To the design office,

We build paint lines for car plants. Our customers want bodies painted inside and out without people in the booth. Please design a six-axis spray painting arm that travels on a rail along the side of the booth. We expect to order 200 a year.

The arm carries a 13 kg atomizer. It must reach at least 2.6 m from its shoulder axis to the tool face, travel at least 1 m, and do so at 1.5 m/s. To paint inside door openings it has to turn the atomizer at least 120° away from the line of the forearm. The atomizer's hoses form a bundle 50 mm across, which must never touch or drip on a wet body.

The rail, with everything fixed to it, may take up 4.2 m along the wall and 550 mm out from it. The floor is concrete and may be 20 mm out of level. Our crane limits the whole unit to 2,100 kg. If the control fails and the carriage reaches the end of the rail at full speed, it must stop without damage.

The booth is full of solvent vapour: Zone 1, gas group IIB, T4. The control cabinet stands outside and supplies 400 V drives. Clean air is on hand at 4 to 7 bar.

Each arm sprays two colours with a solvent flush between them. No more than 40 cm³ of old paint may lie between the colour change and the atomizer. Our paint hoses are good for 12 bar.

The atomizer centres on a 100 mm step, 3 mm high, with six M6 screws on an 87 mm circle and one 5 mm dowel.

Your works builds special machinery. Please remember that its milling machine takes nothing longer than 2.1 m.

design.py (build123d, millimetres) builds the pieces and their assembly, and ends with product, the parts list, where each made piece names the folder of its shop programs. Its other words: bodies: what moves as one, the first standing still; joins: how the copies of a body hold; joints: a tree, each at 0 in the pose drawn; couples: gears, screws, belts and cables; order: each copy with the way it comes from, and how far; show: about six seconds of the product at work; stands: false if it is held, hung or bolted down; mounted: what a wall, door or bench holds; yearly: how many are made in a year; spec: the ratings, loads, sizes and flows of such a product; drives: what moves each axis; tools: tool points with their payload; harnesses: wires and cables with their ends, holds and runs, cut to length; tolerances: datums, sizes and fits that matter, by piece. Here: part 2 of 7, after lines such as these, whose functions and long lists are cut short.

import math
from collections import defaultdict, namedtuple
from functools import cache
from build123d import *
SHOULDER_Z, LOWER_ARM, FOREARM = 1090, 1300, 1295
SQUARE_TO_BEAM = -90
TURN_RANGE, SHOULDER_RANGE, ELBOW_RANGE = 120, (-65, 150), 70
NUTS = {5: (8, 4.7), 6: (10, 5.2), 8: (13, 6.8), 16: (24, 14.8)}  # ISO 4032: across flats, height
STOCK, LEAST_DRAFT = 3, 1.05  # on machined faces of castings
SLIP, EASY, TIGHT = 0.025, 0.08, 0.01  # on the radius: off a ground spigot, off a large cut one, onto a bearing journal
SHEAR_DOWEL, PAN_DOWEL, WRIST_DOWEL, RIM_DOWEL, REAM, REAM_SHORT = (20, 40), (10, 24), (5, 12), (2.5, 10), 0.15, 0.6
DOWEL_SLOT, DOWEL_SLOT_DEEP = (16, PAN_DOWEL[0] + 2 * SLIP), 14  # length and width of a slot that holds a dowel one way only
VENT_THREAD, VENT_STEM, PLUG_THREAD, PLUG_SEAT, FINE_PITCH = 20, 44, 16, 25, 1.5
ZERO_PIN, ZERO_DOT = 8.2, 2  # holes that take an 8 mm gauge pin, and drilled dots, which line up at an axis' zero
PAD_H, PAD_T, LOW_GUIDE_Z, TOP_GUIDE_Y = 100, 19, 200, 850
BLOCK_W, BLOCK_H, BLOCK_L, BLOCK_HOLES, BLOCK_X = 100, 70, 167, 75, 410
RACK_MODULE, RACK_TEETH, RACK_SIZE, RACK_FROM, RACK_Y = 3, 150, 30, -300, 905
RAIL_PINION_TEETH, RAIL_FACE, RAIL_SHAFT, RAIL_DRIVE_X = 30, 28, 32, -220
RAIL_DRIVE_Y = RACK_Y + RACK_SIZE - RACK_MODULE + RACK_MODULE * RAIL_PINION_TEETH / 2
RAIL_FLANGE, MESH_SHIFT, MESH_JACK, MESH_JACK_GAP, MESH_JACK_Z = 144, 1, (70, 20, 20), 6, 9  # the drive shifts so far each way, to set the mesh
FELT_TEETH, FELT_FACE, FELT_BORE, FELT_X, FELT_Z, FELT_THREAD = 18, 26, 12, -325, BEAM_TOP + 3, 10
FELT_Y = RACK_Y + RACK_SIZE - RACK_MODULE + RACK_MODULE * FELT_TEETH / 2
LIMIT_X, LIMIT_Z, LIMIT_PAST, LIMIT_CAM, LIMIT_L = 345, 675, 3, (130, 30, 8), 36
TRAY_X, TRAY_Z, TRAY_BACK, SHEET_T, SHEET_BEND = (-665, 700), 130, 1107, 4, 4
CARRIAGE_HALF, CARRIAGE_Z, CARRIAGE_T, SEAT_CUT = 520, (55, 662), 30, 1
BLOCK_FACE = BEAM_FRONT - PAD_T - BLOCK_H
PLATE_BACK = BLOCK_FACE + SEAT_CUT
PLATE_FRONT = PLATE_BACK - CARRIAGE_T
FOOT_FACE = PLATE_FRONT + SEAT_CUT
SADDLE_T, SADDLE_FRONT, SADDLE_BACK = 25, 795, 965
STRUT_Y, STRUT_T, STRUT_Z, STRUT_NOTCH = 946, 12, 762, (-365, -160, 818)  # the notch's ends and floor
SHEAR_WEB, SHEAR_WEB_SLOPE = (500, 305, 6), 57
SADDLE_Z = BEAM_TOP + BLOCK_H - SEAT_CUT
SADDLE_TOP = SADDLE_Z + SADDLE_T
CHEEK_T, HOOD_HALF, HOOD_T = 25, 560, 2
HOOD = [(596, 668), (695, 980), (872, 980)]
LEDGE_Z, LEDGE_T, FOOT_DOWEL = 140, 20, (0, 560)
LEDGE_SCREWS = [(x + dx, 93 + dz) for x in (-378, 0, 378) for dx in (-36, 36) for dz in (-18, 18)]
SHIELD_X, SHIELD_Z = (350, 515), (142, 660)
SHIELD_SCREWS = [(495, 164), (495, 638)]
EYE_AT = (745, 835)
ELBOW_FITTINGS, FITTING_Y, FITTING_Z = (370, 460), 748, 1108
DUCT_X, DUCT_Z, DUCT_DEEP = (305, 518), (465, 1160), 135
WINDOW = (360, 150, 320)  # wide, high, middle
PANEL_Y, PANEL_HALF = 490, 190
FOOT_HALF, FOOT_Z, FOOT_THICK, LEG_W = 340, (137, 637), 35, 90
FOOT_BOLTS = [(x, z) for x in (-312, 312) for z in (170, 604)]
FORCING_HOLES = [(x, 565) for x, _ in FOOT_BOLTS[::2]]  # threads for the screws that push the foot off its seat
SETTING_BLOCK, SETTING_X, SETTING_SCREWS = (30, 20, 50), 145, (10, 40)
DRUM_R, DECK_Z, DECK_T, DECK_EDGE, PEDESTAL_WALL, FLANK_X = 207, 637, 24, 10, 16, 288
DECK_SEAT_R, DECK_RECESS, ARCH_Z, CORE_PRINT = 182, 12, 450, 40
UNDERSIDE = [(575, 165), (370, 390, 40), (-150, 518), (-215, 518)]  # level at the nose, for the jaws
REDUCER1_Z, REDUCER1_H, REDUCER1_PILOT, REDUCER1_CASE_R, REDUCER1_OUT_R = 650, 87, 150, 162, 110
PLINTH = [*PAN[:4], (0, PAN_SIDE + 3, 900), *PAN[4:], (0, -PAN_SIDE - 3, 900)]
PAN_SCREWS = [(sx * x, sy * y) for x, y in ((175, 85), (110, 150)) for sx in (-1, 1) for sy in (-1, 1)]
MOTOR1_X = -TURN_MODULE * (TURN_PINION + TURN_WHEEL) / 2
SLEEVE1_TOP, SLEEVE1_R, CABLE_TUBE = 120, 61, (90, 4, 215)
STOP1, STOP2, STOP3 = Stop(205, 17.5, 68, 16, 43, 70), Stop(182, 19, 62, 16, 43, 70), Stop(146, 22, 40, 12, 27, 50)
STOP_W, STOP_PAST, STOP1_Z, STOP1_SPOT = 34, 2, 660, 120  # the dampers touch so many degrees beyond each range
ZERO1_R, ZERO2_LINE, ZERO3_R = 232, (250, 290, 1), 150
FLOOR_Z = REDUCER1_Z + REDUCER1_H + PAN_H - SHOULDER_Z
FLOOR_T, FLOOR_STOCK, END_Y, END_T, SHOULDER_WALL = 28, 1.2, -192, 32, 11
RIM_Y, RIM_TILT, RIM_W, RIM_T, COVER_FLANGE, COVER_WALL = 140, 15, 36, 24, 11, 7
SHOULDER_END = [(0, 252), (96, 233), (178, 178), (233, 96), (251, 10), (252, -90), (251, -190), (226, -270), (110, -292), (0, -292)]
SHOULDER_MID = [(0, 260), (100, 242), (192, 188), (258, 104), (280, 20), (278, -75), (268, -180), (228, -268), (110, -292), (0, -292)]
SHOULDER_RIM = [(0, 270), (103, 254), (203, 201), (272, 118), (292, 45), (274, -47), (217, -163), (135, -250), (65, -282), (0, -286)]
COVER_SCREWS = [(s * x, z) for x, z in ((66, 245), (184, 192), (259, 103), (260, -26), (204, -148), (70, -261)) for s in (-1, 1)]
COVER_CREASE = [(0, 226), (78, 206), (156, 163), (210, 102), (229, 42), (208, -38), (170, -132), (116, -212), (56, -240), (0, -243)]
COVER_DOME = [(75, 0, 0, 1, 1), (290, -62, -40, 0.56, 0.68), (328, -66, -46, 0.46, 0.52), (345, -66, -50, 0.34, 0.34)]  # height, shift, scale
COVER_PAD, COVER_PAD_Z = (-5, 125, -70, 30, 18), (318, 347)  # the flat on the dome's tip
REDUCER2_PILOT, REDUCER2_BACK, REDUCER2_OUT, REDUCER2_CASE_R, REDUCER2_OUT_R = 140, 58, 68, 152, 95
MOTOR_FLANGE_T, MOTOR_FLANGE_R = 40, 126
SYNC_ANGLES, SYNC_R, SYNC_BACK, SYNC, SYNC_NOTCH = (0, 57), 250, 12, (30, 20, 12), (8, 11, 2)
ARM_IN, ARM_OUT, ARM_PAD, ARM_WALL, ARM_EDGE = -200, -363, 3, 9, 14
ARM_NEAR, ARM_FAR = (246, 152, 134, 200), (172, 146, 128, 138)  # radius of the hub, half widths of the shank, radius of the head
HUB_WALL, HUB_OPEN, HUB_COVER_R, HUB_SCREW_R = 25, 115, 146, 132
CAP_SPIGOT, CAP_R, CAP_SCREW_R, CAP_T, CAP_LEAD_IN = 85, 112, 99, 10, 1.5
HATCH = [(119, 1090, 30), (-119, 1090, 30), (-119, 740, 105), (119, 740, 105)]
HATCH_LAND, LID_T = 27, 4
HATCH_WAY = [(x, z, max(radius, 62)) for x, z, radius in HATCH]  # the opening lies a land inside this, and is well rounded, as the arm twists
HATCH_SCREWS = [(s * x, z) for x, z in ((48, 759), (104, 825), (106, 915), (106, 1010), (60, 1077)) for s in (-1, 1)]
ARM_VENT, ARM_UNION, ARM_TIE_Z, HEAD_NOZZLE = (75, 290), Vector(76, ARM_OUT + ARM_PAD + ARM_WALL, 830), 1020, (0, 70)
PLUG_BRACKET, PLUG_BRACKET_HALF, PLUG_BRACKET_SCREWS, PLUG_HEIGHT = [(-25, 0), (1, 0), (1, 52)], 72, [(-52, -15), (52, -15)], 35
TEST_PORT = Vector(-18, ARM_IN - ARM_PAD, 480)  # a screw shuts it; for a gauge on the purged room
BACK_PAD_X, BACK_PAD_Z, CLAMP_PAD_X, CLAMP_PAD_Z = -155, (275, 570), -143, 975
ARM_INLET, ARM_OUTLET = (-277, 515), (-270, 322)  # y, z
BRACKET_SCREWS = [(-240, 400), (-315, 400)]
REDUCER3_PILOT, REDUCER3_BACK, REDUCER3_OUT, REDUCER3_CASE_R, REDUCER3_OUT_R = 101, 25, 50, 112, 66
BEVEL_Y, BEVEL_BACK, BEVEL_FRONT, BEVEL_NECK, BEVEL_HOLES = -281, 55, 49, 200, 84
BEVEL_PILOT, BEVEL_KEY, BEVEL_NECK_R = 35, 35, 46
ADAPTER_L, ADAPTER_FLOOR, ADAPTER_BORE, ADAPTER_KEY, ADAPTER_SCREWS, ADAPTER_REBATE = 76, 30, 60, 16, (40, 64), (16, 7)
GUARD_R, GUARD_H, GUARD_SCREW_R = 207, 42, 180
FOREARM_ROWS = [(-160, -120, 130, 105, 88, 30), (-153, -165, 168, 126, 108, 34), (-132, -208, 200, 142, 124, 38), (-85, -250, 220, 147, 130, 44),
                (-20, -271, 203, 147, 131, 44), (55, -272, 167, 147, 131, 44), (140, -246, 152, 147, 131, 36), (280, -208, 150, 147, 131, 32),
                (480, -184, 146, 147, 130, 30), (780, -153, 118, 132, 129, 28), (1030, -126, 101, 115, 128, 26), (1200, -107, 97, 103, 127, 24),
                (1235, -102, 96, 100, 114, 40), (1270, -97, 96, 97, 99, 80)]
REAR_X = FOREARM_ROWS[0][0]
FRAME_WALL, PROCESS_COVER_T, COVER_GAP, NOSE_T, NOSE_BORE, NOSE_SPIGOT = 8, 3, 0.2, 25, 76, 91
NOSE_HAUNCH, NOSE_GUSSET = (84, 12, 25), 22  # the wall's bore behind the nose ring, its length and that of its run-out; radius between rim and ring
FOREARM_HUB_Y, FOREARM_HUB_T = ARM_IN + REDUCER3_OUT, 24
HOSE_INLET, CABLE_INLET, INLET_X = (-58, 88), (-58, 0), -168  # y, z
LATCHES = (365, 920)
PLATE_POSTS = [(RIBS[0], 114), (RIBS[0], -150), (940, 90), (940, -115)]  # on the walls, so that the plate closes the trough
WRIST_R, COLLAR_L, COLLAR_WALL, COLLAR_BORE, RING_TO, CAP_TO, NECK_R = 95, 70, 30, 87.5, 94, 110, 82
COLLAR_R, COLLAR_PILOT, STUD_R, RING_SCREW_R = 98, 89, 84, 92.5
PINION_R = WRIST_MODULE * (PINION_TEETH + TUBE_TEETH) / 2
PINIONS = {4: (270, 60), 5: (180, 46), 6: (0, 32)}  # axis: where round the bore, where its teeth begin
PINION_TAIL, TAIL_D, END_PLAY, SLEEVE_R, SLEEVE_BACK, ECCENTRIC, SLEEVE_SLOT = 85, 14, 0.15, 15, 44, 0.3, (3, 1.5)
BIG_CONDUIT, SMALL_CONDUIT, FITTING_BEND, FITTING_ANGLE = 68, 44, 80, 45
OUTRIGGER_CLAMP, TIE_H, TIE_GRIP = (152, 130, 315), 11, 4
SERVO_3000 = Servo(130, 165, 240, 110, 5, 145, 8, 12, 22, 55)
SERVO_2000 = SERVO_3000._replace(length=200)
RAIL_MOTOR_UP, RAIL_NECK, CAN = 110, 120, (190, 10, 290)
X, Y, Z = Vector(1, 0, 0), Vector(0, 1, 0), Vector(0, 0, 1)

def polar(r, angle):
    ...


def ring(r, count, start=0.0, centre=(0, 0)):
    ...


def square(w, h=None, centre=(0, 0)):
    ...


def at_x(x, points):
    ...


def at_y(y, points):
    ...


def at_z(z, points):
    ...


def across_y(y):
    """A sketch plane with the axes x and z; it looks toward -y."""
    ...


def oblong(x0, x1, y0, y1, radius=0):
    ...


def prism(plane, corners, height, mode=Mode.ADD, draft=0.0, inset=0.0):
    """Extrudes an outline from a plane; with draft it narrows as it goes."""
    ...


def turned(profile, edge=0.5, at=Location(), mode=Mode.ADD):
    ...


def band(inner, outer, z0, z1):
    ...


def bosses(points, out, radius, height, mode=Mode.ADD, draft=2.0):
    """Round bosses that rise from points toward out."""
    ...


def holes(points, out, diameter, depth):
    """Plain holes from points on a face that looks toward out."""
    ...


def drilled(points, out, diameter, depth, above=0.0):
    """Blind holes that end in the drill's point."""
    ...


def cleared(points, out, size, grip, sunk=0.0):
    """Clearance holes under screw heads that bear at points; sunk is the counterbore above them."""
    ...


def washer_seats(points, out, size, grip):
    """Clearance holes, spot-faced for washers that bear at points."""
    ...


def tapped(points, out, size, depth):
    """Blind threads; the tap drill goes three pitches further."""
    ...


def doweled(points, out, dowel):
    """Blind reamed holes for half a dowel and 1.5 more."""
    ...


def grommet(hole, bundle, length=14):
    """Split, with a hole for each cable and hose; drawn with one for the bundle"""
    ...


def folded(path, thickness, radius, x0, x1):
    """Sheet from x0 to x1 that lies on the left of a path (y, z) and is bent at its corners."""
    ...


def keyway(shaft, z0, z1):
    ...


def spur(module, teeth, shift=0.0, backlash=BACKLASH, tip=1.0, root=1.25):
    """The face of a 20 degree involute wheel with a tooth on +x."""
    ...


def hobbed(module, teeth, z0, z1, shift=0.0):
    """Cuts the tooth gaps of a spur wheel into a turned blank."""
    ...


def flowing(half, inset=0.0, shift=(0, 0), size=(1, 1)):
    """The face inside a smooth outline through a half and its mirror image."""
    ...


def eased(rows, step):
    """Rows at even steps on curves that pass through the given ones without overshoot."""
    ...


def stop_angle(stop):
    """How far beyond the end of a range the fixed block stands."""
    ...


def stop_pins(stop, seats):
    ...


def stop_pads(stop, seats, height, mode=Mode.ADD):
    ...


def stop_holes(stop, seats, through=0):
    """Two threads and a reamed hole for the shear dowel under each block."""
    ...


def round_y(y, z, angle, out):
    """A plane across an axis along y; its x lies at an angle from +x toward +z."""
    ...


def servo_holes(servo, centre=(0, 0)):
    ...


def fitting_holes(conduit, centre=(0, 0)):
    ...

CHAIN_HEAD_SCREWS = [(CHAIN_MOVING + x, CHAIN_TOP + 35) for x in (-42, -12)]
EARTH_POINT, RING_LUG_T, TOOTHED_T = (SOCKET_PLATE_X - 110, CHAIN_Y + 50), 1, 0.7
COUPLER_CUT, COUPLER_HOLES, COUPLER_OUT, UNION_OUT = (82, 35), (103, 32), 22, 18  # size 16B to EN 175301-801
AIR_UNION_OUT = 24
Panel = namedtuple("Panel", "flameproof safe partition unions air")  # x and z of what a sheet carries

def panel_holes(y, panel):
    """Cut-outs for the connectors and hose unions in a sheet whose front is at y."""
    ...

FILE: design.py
@cache
def make_panel_connector():
    """A bulkhead housing of size 16B with a socket to each side, for the intrinsically safe circuits only."""
    w, h = COUPLER_CUT
    with BuildPart() as piece:
        prism(Plane.XY, oblong(-56.5, 56.5, -21.5, 21.5, 5), 5)
        prism(Plane.XY.offset(-COUPLER_OUT), oblong(-w / 2, w / 2, -h / 2, h / 2, 4), 2 * COUPLER_OUT, inset=0.5)
        for side in (-1, 1):
            prism(Plane.XY.offset(side * COUPLER_OUT), oblong(-w / 2, w / 2, -h / 2, h / 2, 5), -side * 12, Mode.SUBTRACT, inset=3)
        prism(Plane.XY.offset(-COUPLER_OUT), oblong(-w / 2, w / 2, -h / 2, h / 2), 2 * COUPLER_OUT, inset=6)  # contact insert
        cleared(at_z(5, square(*COUPLER_HOLES)), Z, 4, 5)
    return piece.part


def hexagon(across):
    return ring(across / math.sqrt(3), 6)


@cache
def make_hose_union():
    with BuildPart() as piece:
        turned(band(0, 7, -UNION_OUT, UNION_OUT))
        prism(Plane.XY, hexagon(17), 6)
        holes([(0, 0, UNION_OUT)], Z, 4, 2 * UNION_OUT)
    return piece.part


@cache
def make_union_nut():
    with BuildPart() as piece:
        prism(Plane.XY, hexagon(17), 5)
        holes([(0, 0, 5)], Z, 14, 5)
    return piece.part


@cache
def make_air_union():
    with BuildPart() as piece:
        turned(band(0, 11, -AIR_UNION_OUT, AIR_UNION_OUT))
        prism(Plane.XY, hexagon(27), 6)
        holes([(0, 0, AIR_UNION_OUT)], Z, 7.5, 2 * AIR_UNION_OUT)
    return piece.part


@cache
def make_air_union_nut():
    with BuildPart() as piece:
        prism(Plane.XY, hexagon(27), 5)
        holes([(0, 0, 5)], Z, 22, 5)
    return piece.part


# ======== Carriage

LOW_BLOCK_SCREWS = [p for x in (-BLOCK_X, BLOCK_X) for p in square(BLOCK_HOLES, centre=(x, LOW_GUIDE_Z))]
TOP_BLOCK_SCREWS = [p for x in (-BLOCK_X, BLOCK_X) for p in square(BLOCK_HOLES, centre=(x, TOP_GUIDE_Y))]
RAIL_DRIVE, RAIL_GEARBOX_HOLES, RAIL_GEARBOX_SPIGOT = (RAIL_DRIVE_X, RAIL_DRIVE_Y), 120, 100
FOOT_SEAT, BLOCK_SEAT = FOOT_HALF + 5, BLOCK_W / 2 + 5
PANEL_Z = (WINDOW[2] - 85, WINDOW[2] + 85)
PANEL = [(FOOT_FACE, PANEL_Z[0] - 40), (FOOT_FACE, PANEL_Z[0]), (PANEL_Y + SHEET_T, PANEL_Z[0]), (PANEL_Y + SHEET_T, PANEL_Z[1]),
         (FOOT_FACE, PANEL_Z[1]), (FOOT_FACE, PANEL_Z[1] + 40)]
PANEL_SCREWS = square(320, 222, (0, WINDOW[2]))
ON_PANEL = Panel([(135, 353), (45, 353)], (-75, 353), (120, 296), square(26, centre=(150, 270)), (105, 270))
PLATE_EARTH, PLATE_LUG_Y = (230, 440), PLATE_BACK + TOOTHED_T + NUTS[6][1]
MESH_JACK_AT, MESH_JACK_SCREWS = (RAIL_DRIVE_X, RAIL_DRIVE_Y + (RAIL_FLANGE + MESH_JACK[1]) / 2 + MESH_JACK_GAP), (-23, 23)
OUTRIGGER_SCREWS = [(228, OUTRIGGER_CLAMP[2] + z) for z in (-65, 0, 65)]
PLATE_TIES = [(400, 560, 0), (470, 560, 0), (300, 352, 90), (290, 285, 90), (500, 480, 0), (-500, 480, 0)]  # x, z and the bundle's angle from upright
DUCT_TIES = [(820, SADDLE_BACK + 90), (660, SADDLE_BACK + 40)]  # z, y; on the left and the right wall
MANIFOLD_AT, MANIFOLD = (-60, 278), (120, 30, 22)
MANIFOLD_OUT, MANIFOLD_IN, MANIFOLD_SCREWS = (-30, 0, 30), (-22, -6), [(-46, 10), (46, 10)]
HOOD_SCREWS = [(side * (CARRIAGE_HALF + CHEEK_T / 2), y) for side in (-1, 1) for y in (720, 850)]
CHEEK = [(PLATE_FRONT, 262), (690, 262), (690, 630, 60), (800, 895, 15), (942, 895, 8), (942, 755), (1030, 755, 8), (1060, 850, 20), (1060, SADDLE_TOP), (HOOD[2][0] + 10, HOOD[2][1]),
         (*HOOD[1], 6), HOOD[0], (PLATE_FRONT, 640)]
GREASE_POINTS = [(690, 760), (672, 715)]
DUCT = [(DUCT_X[0], SADDLE_BACK + DUCT_DEEP), (DUCT_X[0], SADDLE_BACK), (DUCT_X[1], SADDLE_BACK), (DUCT_X[1], SADDLE_BACK + DUCT_DEEP)]
DUCT_SCREWS = [(x, SADDLE_Z + SADDLE_T / 2) for x in (335, 412, 488)]
CAN_SCREWS, CAN_AIR, CAN_VENT = ring((CAN[0] - CAN[1]) / 2, 6, 30), (0, -32), Vector(0, -CAN[0] / 2, 40)
CAN_LID_T, CAN_WAY = 8, 32  # an M23 plug passes each of the lid's two ways
SOCKET_SPREAD = 0.23  # of a motor's flange, to each side


@cache
def make_carriage_plate():
    with BuildPart() as piece:
        prism(across_y(PLATE_BACK), oblong(-CARRIAGE_HALF, CARRIAGE_HALF, *CARRIAGE_Z), CARRIAGE_T)
        w, h, z = WINDOW
        prism(across_y(PLATE_BACK), oblong(-w / 2, w / 2, z - h / 2, z + h / 2, 30), CARRIAGE_T, Mode.SUBTRACT)
        prism(across_y(FOOT_FACE), oblong(-FOOT_SEAT, FOOT_SEAT, 0, 700), SEAT_CUT, Mode.SUBTRACT)
        prism(across_y(PLATE_BACK), oblong(-600, 600, LOW_GUIDE_Z - BLOCK_SEAT, LOW_GUIDE_Z + BLOCK_SEAT), SEAT_CUT, Mode.SUBTRACT)
        holes(at_y(PLATE_FRONT, FOOT_BOLTS), -Y, 20, CARRIAGE_T)
        cleared(at_y(BLOCK_FACE - 15, LOW_BLOCK_SCREWS), -Y, 12, 15, sunk=15)
        holes(at_y(PLATE_FRONT, LEDGE_SCREWS), -Y, 10, CARRIAGE_T)
        tapped(at_y(PLATE_FRONT, [(side * x, z) for x, z in SHIELD_SCREWS for side in (-1, 1)]), -Y, 8, 14)
        tapped(at_y(FOOT_FACE, PANEL_SCREWS + OUTRIGGER_SCREWS), -Y, 8, 14)
        tapped(at_y(FOOT_FACE, [(SETTING_X, LEDGE_Z + z) for z in SETTING_SCREWS]), -Y, 8, 14)
        tapped(at_y(PLATE_BACK, [tie[:2] for tie in PLATE_TIES]), Y, 4, 8)
        tapped(at_y(PLATE_BACK, [PLATE_EARTH]), Y, 6, 11)
        doweled(at_y(FOOT_FACE, [FOOT_DOWEL]), -Y, PAN_DOWEL)
    return piece.part


@cache
def make_saddle():
    """Lies on the upper blocks and carries the rail drive, whose spigot slides in a slot toward the rack"""
    x, y = RAIL_DRIVE
    with BuildPart() as piece:
        prism(Plane.XY, [(-CARRIAGE_HALF, SADDLE_FRONT), (CARRIAGE_HALF, SADDLE_FRONT), (CARRIAGE_HALF, SADDLE_BACK), (x + 150, SADDLE_BACK, 30),
                         (x + 90, y + 105, 20), (x - 90, y + 105, 20), (x - 150, SADDLE_BACK, 30), (-CARRIAGE_HALF, SADDLE_BACK)], SADDLE_T)
        prism(Plane.XY, oblong(-600, 600, SADDLE_FRONT - 5, TOP_GUIDE_Y + BLOCK_SEAT), SEAT_CUT, Mode.SUBTRACT)
        with BuildSketch(), Locations(RAIL_DRIVE):
            SlotCenterToCenter(2 * MESH_SHIFT, RAIL_GEARBOX_SPIGOT, rotation=90)
        extrude(amount=SADDLE_T, mode=Mode.SUBTRACT)
        holes(at_z(SADDLE_T, [(x + dx, MESH_JACK_AT[1]) for dx in MESH_JACK_SCREWS]), Z, 8, SADDLE_T)
        holes([(FELT_X, FELT_Y, SADDLE_T)], Z, FELT_THREAD, SADDLE_T)
        holes(at_z(SADDLE_T, square(RAIL_GEARBOX_HOLES, centre=RAIL_DRIVE)), Z, 10, SADDLE_T)
        cleared(at_z(SADDLE_T, TOP_BLOCK_SCREWS), Z, 12, SADDLE_T)
        tapped(at_y(SADDLE_BACK, [(x, z - SADDLE_Z) for x, z in DUCT_SCREWS]), Y, 8, 17)
    return piece.part


@cache
def make_cheek():
    """Ties the plate to the saddle; its hook behind the beam meets the buffer."""
    with BuildPart() as piece:
        prism(Plane.YZ.offset(-CHEEK_T / 2), CHEEK, CHEEK_T)
        holes(at_x(CHEEK_T / 2, [EYE_AT]), X, 16, CHEEK_T)
        holes(at_x(CHEEK_T / 2, GREASE_POINTS), X, 8, CHEEK_T)
        tapped(at_z(HOOD[2][1], [(0, y) for _, y in HOOD_SCREWS[:2]]), Z, 6, 13)
    return piece.part


@cache
def make_buffer_strut():
    """Welded under the saddle from hook to hook, it takes the buffers' blow along its length; both pinions turn in its notch"""
    left, right, floor = STRUT_NOTCH
    with BuildPart() as piece:
        prism(across_y(STRUT_Y), [(-CARRIAGE_HALF, STRUT_Z), (CARRIAGE_HALF, STRUT_Z), (CARRIAGE_HALF, SADDLE_Z), (right, SADDLE_Z), (right, floor, 15), (left, floor, 15),
                                  (left, SADDLE_Z), (-CARRIAGE_HALF, SADDLE_Z)], -STRUT_T)
    return piece.part


@cache
def make_shear_web():
    """Under the hood, it carries the drive's and the buffers' forces from the saddle to the plate, so that they don't bend the cheeks"""
    wide, long, thick = SHEAR_WEB
    with BuildPart() as piece:
        prism(Plane.XY, oblong(-wide / 2, wide / 2, 0, long), thick)
    return piece.part


@cache
def make_mesh_jack():
    """Its screw pushes the rail drive toward the rack to set the backlash, and then bears the teeth's parting force"""
    length, width, high = MESH_JACK
    with BuildPart() as piece:
        prism(Plane.XY, oblong(-length / 2, length / 2, -width / 2, width / 2), high)
        cleared(at_z(high, [(x, 0) for x in MESH_JACK_SCREWS]), Z, 8, high)
        holes([(0, width / 2, MESH_JACK_Z)], Y, 8, width)
    return piece.part


@cache
def make_felt_pinion():
    """Rolls in the rack and wets its flanks"""
    with BuildPart() as piece:
        extrude(spur(RACK_MODULE, FELT_TEETH), amount=FELT_FACE)
        holes([(0, 0, FELT_FACE)], Z, FELT_BORE, FELT_FACE)
    return piece.part


@cache
def make_felt_axle():
    """The grease comes down its bore from the lubricator, and leaves inside the felt"""
    journal, seat, stud = FELT_BORE / 2 - SLIP, SADDLE_Z - FELT_Z, FELT_THREAD / 2
    with BuildPart() as piece:
        turned([(0, -3), (10, -3), (10, -END_PLAY), (journal, -END_PLAY), (journal, seat), (stud, seat), (stud, seat + 12), (0, seat + 12)])
        prism(Plane.XY.offset(seat), hexagon(17), FELT_FACE + END_PLAY - seat)
        holes([(0, 0, FELT_FACE / 2 - 2)], -Z, 4, 2 * seat)
        holes([(journal, 0, FELT_FACE / 2)], X, 3, FELT_BORE)
    return piece.part


@cache
def make_lubricator():
    with BuildPart() as piece:
        turned([(0, 10), (2, 10), (2, -10), (FELT_THREAD / 2, -10), (FELT_THREAD / 2, 0), (10, 0), (10, 10), (26, 22), (26, 62), (0, 62)], 1)
    return piece.part


@cache
def make_setting_block():
    """Stands on the ledge; a screw through it pushes the pedestal sideways until its slot finds the dowel."""
    wide, deep, high = SETTING_BLOCK
    with BuildPart() as piece:
        prism(Plane.XY, oblong(-wide / 2, wide / 2, -deep, 0), high)
        cleared(at_y(-deep, [(0, z) for z in SETTING_SCREWS]), -Y, 8, deep)
        holes([(wide / 2, -deep / 2, high / 2)], X, 10, wide)
    return piece.part


@cache
def make_ledge():
    """The pedestal's milled lower edge stands on it, and a dowel in the plate places it sideways."""
    with BuildPart() as piece:
        prism(across_y(0), oblong(-CARRIAGE_HALF, CARRIAGE_HALF, CARRIAGE_Z[0], LEDGE_Z), LEDGE_T)
        cleared(at_y(-9, LEDGE_SCREWS), -Y, 10, 9, sunk=12)
    return piece.part


@cache
def make_front_shield():
    middle = sum(SHIELD_Z) / 2
    with BuildPart() as piece:
        prism(across_y(0), oblong(*SHIELD_X, SHIELD_Z[0] - middle, SHIELD_Z[1] - middle, 3), HOOD_T)
        cleared(at_y(-HOOD_T, [(x, z - middle) for x, z in SHIELD_SCREWS]), -Y, 8, HOOD_T)
    return piece.part


@cache
def make_hood():
    top = HOOD[2][1] + HOOD_T
    with BuildPart() as piece:
        folded(HOOD, HOOD_T, SHEET_BEND, -HOOD_HALF, HOOD_HALF)
        cleared(at_z(top, HOOD_SCREWS), Z, 6, HOOD_T)
        holes(at_z(top, [(x, FITTING_Y) for x in ELBOW_FITTINGS]), Z, BIG_CONDUIT + 6, HOOD_T)
    return piece.part


@cache
def make_cable_duct():
    """Leads the cables up from the chain; its x points up."""
    inside = SADDLE_BACK + SHEET_T
    with BuildPart() as piece:
        folded(DUCT, SHEET_T, SHEET_BEND, *DUCT_Z)
        motor = SADDLE_TOP + RAIL_MOTOR_UP
        prism(across_y(DUCT_X[0]), oblong(motor - 70, motor + 55, inside + 12, inside + 80, 12), -SHEET_T, Mode.SUBTRACT)
        cleared(at_z(inside, [(z, x) for x, z in DUCT_SCREWS]), Z, 8, SHEET_T)
        cleared(at_z(inside, [(z, x) for x, z in CHAIN_HEAD_SCREWS]), Z, 6, SHEET_T)
        holes([(LIMIT_Z, LIMIT_X, inside)], Z, 12.5, SHEET_T)
        for x, tie, out in zip(DUCT_X, DUCT_TIES, (-Y, Y)):
            holes(at_y(x, [tie]), out, 4, SHEET_T)
        for x in ELBOW_FITTINGS:
            holes([(FITTING_Z, x, inside)], Z, BIG_CONDUIT - 4, SHEET_T)
            cleared(at_z(inside, fitting_holes(BIG_CONDUIT, (FITTING_Z, x))), Z, 5, SHEET_T)
    return piece.part


def fitting_flange(conduit):
    half = conduit / 2 + 8
    prism(Plane.XY, oblong(-half, half, -half, half, 6), 6)
    cleared(at_z(6, fitting_holes(conduit)), Z, 5, 6)


@cache
def make_elbow_fitting():
    reach, drop, bend = SADDLE_BACK - FITTING_Y, FITTING_Z - HOOD[2][1] + 6, 105
    with BuildPart() as piece:
        fitting_flange(BIG_CONDUIT)
        with BuildLine() as way:
            FilletPolyline((0, 0, 0), (0, 0, reach), (0, -drop, reach), radius=bend)
        for diameter, mode in ((BIG_CONDUIT + 4, Mode.ADD), (BIG_CONDUIT - 6, Mode.SUBTRACT)):
            with BuildSketch():
                Circle(diameter / 2)
            sweep(path=way.wire(), mode=mode)
        turned(band(BIG_CONDUIT / 2, BIG_CONDUIT / 2 + 8, reach - bend - 32, reach - bend - 2), 2)
    return piece.part


@cache
def make_connector_panel():
    """Under the pedestal: here the arm's harnesses part from the rail's."""
    x, z = MANIFOLD_AT
    with BuildPart() as piece:
        folded(PANEL, SHEET_T, SHEET_BEND, -PANEL_HALF, PANEL_HALF)
        panel_holes(PANEL_Y, ON_PANEL)
        prism(across_y(PANEL_Y), oblong(x - 36, x + 36, z - 13, z + 13, 6), -SHEET_T, Mode.SUBTRACT)
        holes(at_y(PANEL_Y, [(x + dx, z + dz) for dx, dz in MANIFOLD_SCREWS]), -Y, 4, SHEET_T)
        cleared(at_y(FOOT_FACE - SHEET_T, PANEL_SCREWS), -Y, 8, SHEET_T)
    return piece.part


@cache
def make_purge_manifold():
    """One gallery feeds four hoses, which throttle the air to the four motor rooms"""
    length, width, high = MANIFOLD
    with BuildPart() as piece:
        prism(Plane.XY, oblong(-length / 2, length / 2, -width / 2, width / 2), high)
        holes([(-length / 2, 0, high / 2)], -X, 8, 10)
        holes([(length / 2, 0, high / 2)], X, 8, 10)
        holes([(length / 2, 0, high / 2)], X, 6.75, length)
        for z, out, places in ((high, Z, MANIFOLD_OUT), (0, -Z, MANIFOLD_IN)):
            holes(at_z(z, [(x, 0) for x in places]), out, 6, 7)
            holes(at_z(z, [(x, 0) for x in places]), out, 5, high / 2)
        cleared(at_z(high, MANIFOLD_SCREWS), Z, 4, high)
    return piece.part


@cache
def make_push_in_fitting():
    with BuildPart() as piece:
        turned([(1.5, -5), (3, -5), (3, 0), (5, 0), (5, UNION_OUT), (1.5, UNION_OUT)])
        prism(Plane.XY, hexagon(12), 8)
        holes([(0, 0, 8)], Z, 3, 8)
    return piece.part


@cache
def make_purge_nozzle():
    with BuildPart() as piece:
        turned([(0, -5), (3, -5), (3, 0), (7, 0), (7, 12), (5, 12), (5, UNION_OUT), (1.5, UNION_OUT), (1.5, 4), (0, 4)])
        holes([(7, 0, 6)], X, 2.5, 14)
    return piece.part


def vent_head(stem):
    """The purge air leaves a motor room through it. One switch in it watches the room's own overpressure, and one the flow that comes out."""
    turned([(0, -stem), (VENT_THREAD / 2, -stem), (VENT_THREAD / 2, 0), (14, 0), (14, 26), (0, 26)], 1)
    prism(Plane.XY, hexagon(30), 8)
    holes([(0, 0, 20)], Z, 12, stem + 18)
    holes([(14, 0, 17)], X, 8, 28)


@cache
def make_vent_valve():
    """Its plug lies inside the room"""
    with BuildPart() as piece:
        vent_head(VENT_STEM)
        holes([(VENT_THREAD / 2, 0, 7 - VENT_STEM)], X, 8, VENT_THREAD)
        turned(band(0, 4, -VENT_STEM - 6, 1 - VENT_STEM))
    return piece.part


@cache
def make_can_vent_valve():
    """Its plug lies outside"""
    with BuildPart() as piece:
        vent_head(CAN[1])
        holes([(0, 0, 0)], Z, 12, CAN[1])
        turned(band(0, 4, 25, 32))
    return piece.part


@cache
def make_eye_bolt():
    """DIN 580, M16"""
    with BuildPart() as piece:
        turned([(0, -27), (8, -27), (8, 0), (17.5, 0), (17.5, 5), (9, 11), (0, 11)])
        with Locations((0, 0, 31)):
            Torus(24.5, 7, rotation=(90, 0, 0))
    return piece.part


@cache
def make_grease_nipple():
    with BuildPart() as piece:
        turned([(0, -CHEEK_T), (4, -CHEEK_T), (4, 16), (2.5, 18), (3.3, 21), (2, 24), (0, 24)], 0)
        prism(Plane.XY, hexagon(14), 12)
    return piece.part


def keyed_pinion(module, teeth, face, hub, length, shaft):
    tip = module * (teeth / 2 + 1)
    turned([(shaft / 2, 0), (tip, 0), (tip, face), (hub, face), (hub, length), (shaft / 2, length)])
    hobbed(module, teeth, 0, face)
    keyway(shaft, 0, length)


@cache
def make_rail_pinion():
    with BuildPart() as piece:
        keyed_pinion(RACK_MODULE, RAIL_PINION_TEETH, RAIL_FACE, 27, 40, RAIL_SHAFT)
    return piece.part


@cache
def make_shaft_end_washer():
    with BuildPart() as piece:
        turned(band(4.5, 20, 0, 4))
    return piece.part


@cache
def make_motor_can():
    diameter, wall, length = CAN
    with BuildPart() as piece:
        turned(band(diameter / 2 - wall, diameter / 2, 0, length), 0)
        tapped(at_z(0, CAN_SCREWS), -Z, 5, 12)
        tapped(at_z(length, CAN_SCREWS), Z, 5, 12)
        holes([CAN_VENT], -Y, VENT_THREAD, wall + 1)
    return piece.part


def sockets(servo):
    """On a motor's back: power and brake, then resolver and thermistor."""
    return [(side * round(SOCKET_SPREAD * servo.flange), 0) for side in (1, -1)]


@cache
def make_can_lid():
    with BuildPart() as piece:
        turned(band(0, CAN[0] / 2, 0, CAN_LID_T), 0)
        cleared(at_z(CAN_LID_T, CAN_SCREWS), Z, 5, CAN_LID_T)
        holes(at_z(CAN_LID_T, sockets(SERVO_2000)), Z, CAN_WAY, CAN_LID_T)
        holes(at_z(CAN_LID_T, [CAN_AIR]), Z, 6, CAN_LID_T)
    return piece.part


@cache
def make_can_grommet():
    """With the two drawn out, the lid slides back along the cables and frees the motor's plugs."""
    with BuildPart() as piece:
        grommet(CAN_WAY, 11)
    return piece.part


# ======== Pedestal

STOPS1 = [Plane((0, 0, STOP1_Z), polar(1, SQUARE_TO_BEAM + side * (TURN_RANGE + stop_angle(STOP1))), Z) for side in (-1, 1)]
PAN_STOP, ZERO1 = Plane((0, 0, 0), X, -Z), polar(-ZERO1_R, SQUARE_TO_BEAM)
CASE1_SCREWS, OUT1_SCREWS, GEAR1_SCREWS = ring(REDUCER1_CASE_R, 12, 15), ring(REDUCER1_OUT_R, 12, 15), ring(SLEEVE1_R, 6)


def pedestal_plan(z, inset, back):
    """The drum and the two flanks that run from it to the foot."""
    flare = math.degrees(math.atan2(FLANK_X - DRUM_R, FOOT_FACE - FOOT_THICK))
    x, y = polar(DRUM_R - inset, -flare)
    far = x + (back - y) * math.tan(math.radians(flare))
    return Face(Wire([Edge.make_three_point_arc((-x, y, z), (0, inset - DRUM_R, z), (x, y, z)),
                      *Wire.make_polygon([(x, y, z), (far, back, z), (-far, back, z), (-x, y, z)], close=False).edges()]))


@cache
def pedestal_outside():
    with BuildPart() as body:
        extrude(-pedestal_plan(DECK_Z, 0, FOOT_FACE - 12), amount=DECK_Z - FOOT_Z[0] - 10, taper=1.1)
        fillet([e for e in body.edges().group_by(Axis.Z)[-1] if e.center().Y < FOOT_FACE - 20], DECK_EDGE)
        prism(Plane.YZ.offset(-FOOT_HALF), [(-215, 0), (FOOT_FACE, 0), (FOOT_FACE, 165), *UNDERSIDE], 2 * FOOT_HALF, Mode.SUBTRACT)
        with BuildPart():
            (low, high), lean = FOOT_Z, round((FOOT_Z[1] - FOOT_Z[0]) * math.tan(math.radians(LEAST_DRAFT)), 1)
            prism(across_y(FOOT_FACE + STOCK), [(x, z, DECK_EDGE) for x, z in ((lean - FOOT_HALF, low), (FOOT_HALF - lean, low), (FOOT_HALF, high), (-FOOT_HALF, high))], 2 * FOOT_THICK)
            split(bisect_by=Plane((0, FOOT_FACE - FOOT_THICK, low), X, (0, high - low, lean)))
        bosses([(0, 0, DECK_Z)], Z, DECK_SEAT_R, REDUCER1_Z + STOCK - DECK_Z)
        stop_pads(STOP1, [seat.offset(DECK_Z - STOP1_Z) for seat in STOPS1], STOP1_Z + STOCK - DECK_Z)
    return body.part


@cache
def pedestal_room():
    """Open underneath and between the legs, with two ribs under the deck"""
    under = DECK_Z - DECK_T
    with BuildPart() as room:
        extrude(-pedestal_plan(under, PEDESTAL_WALL, FOOT_FACE - 22), amount=under - 100, taper=1.1)
        fillet(room.edges().group_by(Axis.Z)[-1], 8)
        for x in (-117, 103):
            prism(Plane.YZ.offset(x), [(170, under), (FOOT_FACE, 470), (FOOT_FACE, under + 5), (170, under + 5)], 14, Mode.SUBTRACT)
        prism(across_y(FOOT_FACE + CORE_PRINT), oblong(LEG_W - FOOT_HALF, FOOT_HALF - LEG_W, 100, ARCH_Z, 30), 90)
        bosses([(0, 0, under - 5)], Z, CABLE_TUBE[0] / 2 - STOCK, 80, draft=0)
        bosses([(0, 0, REDUCER1_Z - DECK_RECESS + STOCK)], Z, REDUCER1_PILOT - STOCK, 60)
    return room.part

@cache
def make_pedestal():
    with BuildPart() as piece:
        add(pedestal_outside(), clean=False)
        add(pedestal_room(), clean=False, mode=Mode.SUBTRACT)
        prism(across_y(FOOT_FACE), oblong(-400, 400, 0, 700), -10, Mode.SUBTRACT)
        holes([(0, 0, REDUCER1_Z + 5)], Z, 2 * DECK_SEAT_R + 2, 5)
        holes([p + Z * 5 for p in stop_pins(STOP1, STOPS1)], Z, STOP1_SPOT, 5)
        holes([(0, 0, REDUCER1_Z)], Z, 2 * REDUCER1_PILOT, DECK_RECESS)
        holes([(0, 0, REDUCER1_Z)], Z, CABLE_TUBE[0], 45)
        cleared(at_z(REDUCER1_Z - 35, CASE1_SCREWS), -Z, 12, 35, sunk=5)
        stop_holes(STOP1, STOPS1)
        holes(at_z(DECK_Z, [ZERO1]), Z, ZERO_PIN, DECK_T)
        split(bisect_by=Plane.XY.offset(LEDGE_Z))
        with BuildSketch(across_y(FOOT_FACE)), Locations(FOOT_DOWEL):
            SlotOverall(*DOWEL_SLOT, rotation=90)
        extrude(amount=DOWEL_SLOT_DEEP, mode=Mode.SUBTRACT)
        cleared(at_y(FOOT_FACE - FOOT_THICK + 2, FOOT_BOLTS), -Y, 20, FOOT_THICK, sunk=12)
        holes(at_y(FOOT_FACE, FORCING_HOLES), Y, 16, FOOT_THICK + 10)
    return piece.part


# ======== Shoulder

RIM = Plane(origin=(0, RIM_Y, 0), x_dir=-X, z_dir=(0, *polar(1, RIM_TILT)))
CASE2_SCREWS, OUT2_SCREWS, FLANGE2_SCREWS = ring(REDUCER2_CASE_R, 16, 11.25), ring(REDUCER2_OUT_R, 16, 11.25), ring(MOTOR_FLANGE_R, 8, 22.5)
STOPS2 = [round_y(END_Y, 0, 90 - end - side * stop_angle(STOP2), -Y) for end, side in zip(SHOULDER_RANGE, (-1, 1))]
ROOF_PLUGS = [Vector(x, y, z) for (x, y), z in zip(servo_holes(SERVO_3000, (MOTOR1_X, 0)), (236, 167, 148, 229))]  # over motor 1's screws
ROOF_BOSSES = [p - Z * 12 for p in ROOF_PLUGS]  # their inner faces
TUBE_SEAL, TUBE_GAP, MOTOR1_SEAT, SYNC_FLAT = (110, 12), 3, (SERVO_3000.corners + 3, 16), (-70, 70, -24, 14)
FIXTURE_HOLES = at_y(END_Y + 6, ring(REDUCER2_CASE_R + 1, 4, 45))  # hold the casting on the mill
PAN_DOWELS, SHOULDER_VENT = [(40, -156), (-40, 156)], Vector(-195, END_Y, -220)
PAN_SLOT = Plane((*PAN_DOWELS[1], FLOOR_Z), Vector(PAN_DOWELS[1]) - Vector(PAN_DOWELS[0]), Z)  # the second dowel's slot points at the first
SYNC_SEATS = [Plane(Rot(0, angle, 0) * Pos(0, END_Y + SYNC_BACK, SYNC_R)) for angle in SYNC_ANGLES]


def shoulder_loft(inset):
    return Solid.make_loft([(Plane(origin=(0, END_Y - STOCK, 0), x_dir=-X, z_dir=Y) * flowing(SHOULDER_END, inset)).outer_wire(),
                            (Plane(origin=(0, -10, 0), x_dir=-X, z_dir=(0, *polar(1, 5))) * flowing(SHOULDER_MID, inset)).outer_wire(),
                            (RIM.offset(STOCK) * flowing(SHOULDER_RIM, inset)).outer_wire()])


@cache
def shoulder_outside():
    with BuildPart() as body:
        add(shoulder_loft(0), clean=False)
        prism(Plane.XY.offset(FLOOR_Z - 10), PLINTH, 85)
        split(bisect_by=Plane.XY.offset(FLOOR_Z - FLOOR_STOCK))
        prism(SYNC_SEATS[1], oblong(*SYNC_FLAT), 15, Mode.SUBTRACT, draft=-20)
    return body.part


@cache
def shoulder_room():
    """The purged room for motors 1 and 2"""
    with BuildPart() as room:
        add(shoulder_loft(SHOULDER_WALL), clean=False)
        split(bisect_by=Plane.XY.offset(FLOOR_Z + FLOOR_T + 2))
        split(bisect_by=across_y(END_Y + END_T), keep=Keep.BOTTOM)
        split(bisect_by=RIM.offset(-RIM_T), keep=Keep.BOTTOM)
        loft([RIM.offset(h) * flowing(SHOULDER_RIM, RIM_W + 6) for h in (-RIM_T - 2, 45)], clean=False)
        bosses([(0, END_Y + END_T + 2, 0)], -Y, REDUCER2_PILOT - STOCK, END_T + 45, draft=0)
        bosses([p - Y * 20 for p in FIXTURE_HOLES], Y, 9, 20, draft=5)
        bosses(ROOF_BOSSES, Z, 18, 40, Mode.SUBTRACT, draft=-2)
        bosses([(0, END_Y - STOCK - 2, 0)], -Y, REDUCER2_CASE_R + 20, 20)
    return room.part


@cache
def make_shoulder_housing():
    with BuildPart() as piece:
        add(shoulder_outside(), clean=False)
        add(shoulder_room(), clean=False, mode=Mode.SUBTRACT)
        split(bisect_by=Plane.XY.offset(FLOOR_Z))
        split(bisect_by=across_y(END_Y), keep=Keep.BOTTOM)
        split(bisect_by=RIM, keep=Keep.BOTTOM)
        holes([(0, END_Y, 0)], -Y, 2 * REDUCER2_PILOT, END_T + 1)
        holes(at_y(END_Y, CASE2_SCREWS), -Y, 12, END_T + 1)
        holes([SHOULDER_VENT], -Y, VENT_THREAD, END_T + 1)
        stop_holes(STOP2, STOPS2, END_T + 1)
        holes(ROOF_PLUGS, -Z, PLUG_SEAT, 40)
        holes(ROOF_PLUGS, Z, PLUG_THREAD, 22)
        cleared(FIXTURE_HOLES, -Y, 6, END_T)
        tapped([RIM.from_local_coords(p) for p in COVER_SCREWS], RIM.z_dir, 8, 15)
        holes([(0, 0, FLOOR_Z)], -Z, *TUBE_SEAL)  # ISO 6194 seal, 90 x 110
        holes([(0, 0, FLOOR_Z)], -Z, CABLE_TUBE[0] + 2 * TUBE_GAP, FLOOR_T + 5)
        holes([(MOTOR1_X, 0, FLOOR_Z)], -Z, SERVO_3000.spigot, FLOOR_T + 5)
        holes([(MOTOR1_X, 0, FLOOR_Z + FLOOR_T)], -Z, *MOTOR1_SEAT)
        holes(at_z(FLOOR_Z, servo_holes(SERVO_3000, (MOTOR1_X, 0))), -Z, SERVO_3000.screw, FLOOR_T + 1)
        holes(at_z(FLOOR_Z, PAN_SCREWS), -Z, 12, FLOOR_T + 3)
        doweled(at_z(FLOOR_Z, PAN_DOWELS[:1]), -Z, PAN_DOWEL)
        with BuildSketch(PAN_SLOT):
            SlotOverall(*DOWEL_SLOT)
        extrude(amount=DOWEL_SLOT_DEEP, clean=False, mode=Mode.SUBTRACT)
        prism(SYNC_SEATS[0], oblong(*SYNC_FLAT), 15, Mode.SUBTRACT)
        for seat in SYNC_SEATS:
            tapped([seat.origin], seat.z_dir, 5, 10)
    return piece.part


def dome(wall):
    """The cover's body over its flange, or with a wall the room in it."""
    base = Plane.XY.offset(-STOCK - bool(wall)) * flowing(SHOULDER_RIM, RIM_W - 3 + wall)
    rings = [Plane.XY.offset(h - wall * h / COVER_DOME[-1][0]) * flowing(COVER_CREASE, wall, (-x, z), size) for h, x, z, *size in COVER_DOME]
    with BuildPart() as body:
        loft([base, *rings[:2]], ruled=True, clean=False)
        loft(rings[1:], clean=False)
    return body.part


@cache
def cover_outside():
    with BuildPart() as body:
        loft([Plane.XY.offset(-STOCK) * flowing(SHOULDER_RIM, 1), Plane.XY.offset(COVER_FLANGE - 3) * flowing(SHOULDER_RIM, 1.5),
              Plane.XY.offset(COVER_FLANGE) * flowing(SHOULDER_RIM, 5)], ruled=True, clean=False)
        add(dome(0), clean=False)
        prism(Plane.XY.offset(COVER_PAD_Z[0]), oblong(*COVER_PAD), COVER_PAD_Z[1] - COVER_PAD_Z[0], draft=10)
    return body.part


@cache
def make_shoulder_cover():
    with BuildPart() as piece:
        add(cover_outside(), clean=False)
        add(dome(COVER_WALL), clean=False, mode=Mode.SUBTRACT)
        split(bisect_by=Plane.XY)
        cleared(at_z(6, COVER_SCREWS), Z, 8, 6, sunk=8)
    return piece.part


# ======== Lower arm

HUB_Y = END_Y - REDUCER2_OUT
ELBOW, ARM_PARTING = (0, LOWER_ARM), ARM_IN - ARM_PAD - ARM_EDGE
CASE3_SCREWS, OUT3_SCREWS = ring(REDUCER3_CASE_R, 12, 15), ring(REDUCER3_OUT_R, 12, 15)
STOPS3 = [round_y(ARM_IN, LOWER_ARM, -90 + side * (ELBOW_RANGE + stop_angle(STOP3)), Y) for side in (-1, 1)]
HUB_STOP, FOREARM_STOP = round_y(HUB_Y, 0, 90, Y), round_y(FOREARM_HUB_Y, 0, -90, -Y)
ARM_PLUGS = at_y(ARM_OUT, [(0, LOWER_ARM - BEVEL_NECK + z) for z in (ADAPTER_KEY, *ADAPTER_SCREWS)])
HEAD_PLUG = Vector(-180, BEVEL_Y + BEVEL_KEY, LOWER_ARM)
HUB_SCREWS, CAP_SCREWS, GUARD_SCREWS = ring(HUB_SCREW_R, 8, 22.5), ring(CAP_SCREW_R, 6), ring(GUARD_SCREW_R, 4, 45)
CLAMP_SCREWS = [(-250, CLAMP_PAD_Z), (-300, CLAMP_PAD_Z)]
HUB_FACE, HUB_RECESS, PAD_Y, CONDUIT_LIP = 402, (120, 7), (-345, -210), 6
BACK_PADS = [(BACK_PAD_X, BACK_PAD_Z), (CLAMP_PAD_X, (CLAMP_PAD_Z - 25, CLAMP_PAD_Z + 25))]
# These, and the purge union's thread, hold the casting on the mill
HUB_FIXTURE_HOLES, ARM_FIXTURE_HOLE = at_y(HUB_Y - HUB_RECESS[1] - 6, ring(40, 4, 45)), Vector(-70, ARM_UNION.Y, 1040)
ARM_TIE, PLUG_SEAT_AT = Vector(ARM_UNION.X, ARM_UNION.Y, ARM_TIE_Z), Plane((0, HUB_Y - HUB_WALL - 2, 0), Z, -Y)
FRONT_PADS = [(-318, 340), (-318, 503)]


def at_elbow(y, points):
    return at_y(y, [(x, z + LOWER_ARM) for x, z in points])


def arm_outline(hub, low, high, head, blend=160):
    """Hub and head, blended into the tapering shank."""
    z0, z1 = math.sqrt((hub + blend) ** 2 - (low + blend) ** 2), LOWER_ARM - math.sqrt((head + blend) ** 2 - (high + blend) ** 2)
    top, edges = Vector(*ELBOW), []
    for side in (1, -1):
        a, b = Vector(side * low, z0), Vector(side * high, z1)
        on_hub = Vector(side * (low + blend), z0).normalized() * hub
        on_head = top + (Vector(side * (high + blend), z1) - top).normalized() * head
        edges += [Edge.make_tangent_arc(a, a - b, on_hub), Edge.make_line(a, b), Edge.make_tangent_arc(b, b - a, on_head),
                  Edge.make_tangent_arc(top + Y * head, X * side, on_head), Edge.make_tangent_arc(Y * -hub, X * side, on_hub)]
    return Face(Wire(edges))


def arm_loft(wall):
    near, far = ([y, *(size - wall * more for size in sizes)] for y, sizes, more in ((ARM_IN - ARM_PAD - wall, ARM_NEAR, 1.3), (ARM_OUT + ARM_PAD + wall, ARM_FAR, 0.9)))
    sections = [[a + (b - a) * k / 3 for a, b in zip(near, far)] for k in range(4)]
    with BuildPart() as body:
        loft([across_y(y) * arm_outline(*sizes, blend=160 + wall) for y, *sizes in sections], ruled=True, clean=False)
        fillet(body.faces().sort_by(Axis.Y)[-1].edges(), ARM_EDGE - wall)
        fillet(body.faces().sort_by(Axis.Y)[0].edges(), 24 - wall)
    return body.part


@cache
def arm_outside():
    near, far, rise = ARM_IN - ARM_PAD - 8, ARM_OUT + ARM_PAD + 2, ARM_PAD + STOCK
    with BuildPart() as body:
        add(arm_loft(0), clean=False)
        bosses(at_y(near, [ELBOW]), Y, GUARD_SCREW_R + 10, rise + 8)
        prism(across_y(near), HATCH, -rise - 8, draft=3, inset=-2)
        bosses(at_y(far, [ARM_VENT]), -Y, 19, rise + 2)
        prism(across_y(far), oblong(-14, 14, ARM_PLUGS[0].Z - 14, ARM_PLUGS[-1].Z + 14, 12), rise + 2, draft=2)
        bosses([(0, far, 0)], -Y, HUB_COVER_R + 1, rise + 2)
        bosses(at_y(far, [ELBOW]), -Y, CAP_R + 1, rise + 2)
        for x, (z0, z1) in BACK_PADS:
            prism(across_y(ARM_PARTING), oblong(x - STOCK - 2, x + 30, z0, z1, 6), 118, draft=1.1)
        for y, z in FRONT_PADS:
            prism(across_y(y + 20), oblong(120, 153, z - 25, z + 25, 8), 40, draft=1.1)
    return body.part


@cache
def arm_room():
    """The purged room for motor 3, less the metal round seats and threads"""
    with BuildPart() as room:
        add(arm_loft(ARM_WALL), clean=False)
        bosses([(0, ARM_IN, 0)], -Y, 240, ARM_IN - HUB_Y + HUB_WALL + 2, Mode.SUBTRACT, draft=20)
        bosses([(0, ARM_OUT, 0)], Y, 170, 22, Mode.SUBTRACT)
        bosses(at_y(ARM_OUT, [ELBOW]), Y, CAP_R + 2, 25, Mode.SUBTRACT)
        bosses(at_y(ARM_IN, [ELBOW]), -Y, REDUCER3_CASE_R + 16, 30, Mode.SUBTRACT)
        stop_pads(STOP3, [-seat for seat in STOPS3], 38, Mode.SUBTRACT)
        bosses(at_elbow(ARM_IN, [(0, ZERO3_R)]), -Y, 12, 18, Mode.SUBTRACT)
        bosses(at_elbow(ARM_IN, GUARD_SCREWS), -Y, 16, 22, Mode.SUBTRACT)
        prism(across_y(ARM_IN), HATCH, 14.5, Mode.SUBTRACT, inset=1)
        for x, (z0, z1) in BACK_PADS:
            prism(across_y(ARM_IN), oblong(x - 20, x + 25, z0, z1, 8), 170, Mode.SUBTRACT)
        prism(across_y(ARM_IN - 20), HATCH_WAY, -60, draft=2, inset=HATCH_LAND - 1)
        bosses(at_y(ARM_IN - 35, [ELBOW]), Y, REDUCER3_PILOT - STOCK, 75, draft=1.1)
        bosses(at_y(ARM_OUT + 30, [ELBOW]), -Y, CAP_SPIGOT - STOCK, 70, draft=1.1)
        bosses([(0, ARM_OUT + 30, 0)], -Y, HUB_OPEN, 70)
    return room.part


@cache
def hub_dish():
    """The hub reaches over the second reducer"""
    with BuildPart() as room:
        bosses([(0, ARM_IN + CORE_PRINT, 0)], -Y, 207.5, ARM_IN + CORE_PRINT - HUB_Y - STOCK)
        bosses([p + Y * 20 for p in HUB_FIXTURE_HOLES], -Y, 9, 20, draft=5)
    return room.part


@cache
def make_lower_arm():
    with BuildPart() as piece:
        add(arm_outside(), clean=False)
        add([arm_room(), hub_dish()], clean=False, mode=Mode.SUBTRACT)
        split(bisect_by=across_y(ARM_IN))
        split(bisect_by=across_y(ARM_OUT), keep=Keep.BOTTOM)
        # hub
        holes([(0, HUB_Y + 5, 0)], Y, HUB_FACE, 5)
        holes([(0, HUB_Y, 0)], Y, *HUB_RECESS)
        washer_seats(at_y(HUB_Y - HUB_WALL, OUT2_SCREWS), -Y, 16, HUB_WALL)
        stop_holes(STOP2, [HUB_STOP], HUB_WALL + 3)
        prism(across_y(ARM_IN - ARM_PAD), oblong(*SYNC_NOTCH[:2], *ZERO2_LINE[:2]), ZERO2_LINE[2], Mode.SUBTRACT)
        tapped(at_y(ARM_OUT, HUB_SCREWS), -Y, 6, 13)
        cleared(HUB_FIXTURE_HOLES, Y, 6, HUB_WALL - 5)
        tapped([PLUG_SEAT_AT.from_local_coords(p) for p in PLUG_BRACKET_SCREWS], -Y, 5, 10)
        # head
        holes(at_y(ARM_IN, [ELBOW]), Y, 2 * REDUCER3_PILOT, 31)
        holes(at_y(ARM_OUT, [ELBOW]), -Y, 2 * CAP_SPIGOT, 26)
        bosses(at_y(ARM_OUT, [ELBOW]), Y, CAP_SPIGOT + CAP_LEAD_IN, 2 * CAP_LEAD_IN, Mode.SUBTRACT, draft=45)
        tapped(at_elbow(ARM_IN, CASE3_SCREWS), Y, 10, 20)
        stop_holes(STOP3, STOPS3)
        drilled(at_elbow(ARM_IN, [(0, ZERO3_R)]), Y, ZERO_PIN, 9)
        tapped(at_elbow(ARM_IN, GUARD_SCREWS), Y, 6, 12)
        tapped(at_elbow(ARM_OUT, CAP_SCREWS), -Y, 8, 17)
        # ways for the driver to the elbow drive's clamp hubs and screws
        holes(ARM_PLUGS, -Y, PLUG_THREAD, 15)
        holes([HEAD_PLUG - X * 10], -X, 12, 28)
        # hatch, vent valve and purge tube
        holes(at_y(ARM_IN, HATCH_SCREWS), Y, 6, 15)
        holes(at_y(ARM_OUT, [ARM_VENT]), -Y, VENT_THREAD, 15)
        holes([ARM_UNION, ARM_FIXTURE_HOLE], Y, 6, ARM_WALL)
        holes([ARM_TIE], Y, 4, ARM_WALL)
        holes([TEST_PORT], Y, 8, ARM_WALL)
        # pads on the back
        for x, (z0, z1) in BACK_PADS:
            prism(Plane.YZ.offset(x), oblong(*PAD_Y, z0 - 2, z1 + 2), -8, Mode.SUBTRACT)
        for centre, conduit in ((ARM_INLET, BIG_CONDUIT), (ARM_OUTLET, SMALL_CONDUIT)):
            holes(at_x(BACK_PAD_X, [centre]), -X, conduit - CONDUIT_LIP, 26)
            tapped(at_x(BACK_PAD_X, fitting_holes(conduit, centre)), -X, 5, 12)
        tapped(at_x(BACK_PAD_X, BRACKET_SCREWS), -X, 8, 16)
        tapped(at_x(CLAMP_PAD_X, CLAMP_SCREWS), -X, 8, 16)
    return piece.part


# ======== Forearm

STUDS, ELBOW_RECESS, NOSE_STEP, LATCH_FLAT = ring(STUD_R, 4, 45), (80, 6), 4, (-36, 36, -45, 2)
PAD_FIXTURE_HOLES = at_x(INLET_X, [(-12, -10), (-12, 62)])  # hold the casting on the mill
NOSE_BACK = FOREARM - NOSE_T - 2
SLEEVE_WAYS = at_x(FOREARM, [polar(PINION_R, angle - 90) for angle, _ in PINIONS.values()])


def forearm_half(side, wall=0.0, past=0.0):
    """The cover's (1) or the frame's (-1) half of the forearm, or with a wall the room in it, which goes beyond the seam; past moves its front end forward."""
    lean, sections = math.tan(math.radians(3)), []
    fine = eased(FOREARM_ROWS, 12)
    for k, (x, bottom, top, frame, cover, radius) in enumerate(fine):
        before, after = fine[max(k - 1, 0)], fine[min(k + 1, len(fine) - 1)]
        under, over, out, rounding = ((after[i] - before[i]) / (after[0] - before[0]) for i in (1, 2, 4 if side > 0 else 3, 5))
        steep = [abs(s) for s in (under, over, out, *(0.7 * (s + out) - 0.4 * rounding for s in (-under, over)))]
        back = wall * max(0.0, 1 - (x - REAR_X) / 100)
        low, high, deep, low_corner, high_corner = (max(wall * math.hypot(1, s) - back * s, 0.2 * wall) for s in steep)
        depth = (cover if side > 0 else frame) - deep
        tilt = lean * max(0.0, 1 - (x - REAR_X) / 300)
        plane = Plane(origin=(x + back + past * (k == len(fine) - 1), 0, 0), x_dir=Z, z_dir=(-side, tilt, 0))
        sides = []
        for z, way, flank, corner in ((top - high, -1, high, high_corner), (bottom + low, 1, low, low_corner)):
            r = radius - (0.7 * (flank + deep) - corner) / 0.4
            foot, start, lead = (Vector(z + way * lean * d, d) for d in (-7, depth - r, depth - 0.45 * r))
            sides.append([foot, start, lead, *(Vector(z + way * (lean * depth + part * r), depth) for part in (0.45, 1))])
        a, b = sides[0], sides[1][::-1]
        sections.append(plane * Wire([Edge.make_bezier(*run) for run in ((b[-1], a[0]), a[:2], a[1:], (a[-1], b[0]), b[:-1], b[-2:])]))
    breaks = [0, *(next(k for k, row in enumerate(fine) if row[0] > x and not k % 4) for x in (-145, -20, 280, 700, 1090, 1170)), len(fine) - 1]
    with BuildPart() as body:
        add([Solid.make_loft(sections[a:b + 1:4 if b - a > 30 else 1]) for a, b in zip(breaks, breaks[1:])], clean=False)
    return body.part.split(Plane(origin=(0, (-6 if side > 0 else 2) * bool(wall), 0), z_dir=Y * side))


def latch_seat(x, side):
    """On the frame's top (1) or underside (-1) at the seam, with z out of the arm."""
    rows, column = eased(FOREARM_ROWS, 22), 2 if side > 0 else 1
    a, b = next((a, b) for a, b in zip(rows, rows[1:]) if a[0] <= x < b[0])
    return Plane(origin=(x, 0, round(a[column] + (b[column] - a[column]) * (x - a[0]) / (b[0] - a[0])) + 5 * side), x_dir=X * side, z_dir=Z * side)


LATCH_SEATS = [latch_seat(x, side) for side in (1, -1) for x in LATCHES]
LATCH_SCREWS, LATCH_PIN = [(-20, -22), (20, -22)], (0, 18)


@cache
def frame_outside():
    with BuildPart() as body:
        add(forearm_half(-1), clean=False)
        bosses([(0, FOREARM_HUB_Y + 25, 0)], -Y, 100, 25 + STOCK)
        bosses([(0, FOREARM_HUB_Y + 25, ZERO3_R)], -Y, 14, 25 + STOCK)
        stop_pads(STOP3, [FOREARM_STOP.offset(-6)], 6 + STOCK)
        with BuildPart():  # the nose ring is stepped for the cover's end on the cover's side only
            bosses([(NOSE_BACK, 0, 0)], X, WRIST_R, 4, draft=0)
            split(bisect_by=Plane.XZ)
        with BuildPart():  # under the cover, the rims sweep up into the ring
            bosses([(NOSE_BACK - NOSE_GUSSET, 0, 0)], X, WRIST_R - 3.5, NOSE_GUSSET + 4, draft=0)
            prism(Plane.XY.offset(-WRIST_R), [(NOSE_BACK - 2 * NOSE_GUSSET, 0), (NOSE_BACK, 0, NOSE_GUSSET), (NOSE_BACK, WRIST_R), (NOSE_BACK - 2 * NOSE_GUSSET, WRIST_R)],
                  2 * WRIST_R, Mode.SUBTRACT)
        bosses([(FOREARM - NOSE_T + 0.5, 0, 0)], X, WRIST_R, NOSE_T - 0.5 + STOCK, draft=0)
        bosses(at_y(-5, PLATE_POSTS), Y, 12, 5 + WRIST_R + STOCK)  # cast long, as feet for the first cut
        prism(across_y(0), oblong(INLET_X - STOCK - 2, INLET_X + 40, CABLE_INLET[1] - 38, HOSE_INLET[1] + 48, 6), 106, draft=1.1)
        for seat in LATCH_SEATS:
            prism(Plane(seat.location * Plane.XZ.location), oblong(-34, 34, -13, 2, 4), 42, draft=1.1)
    return body.part
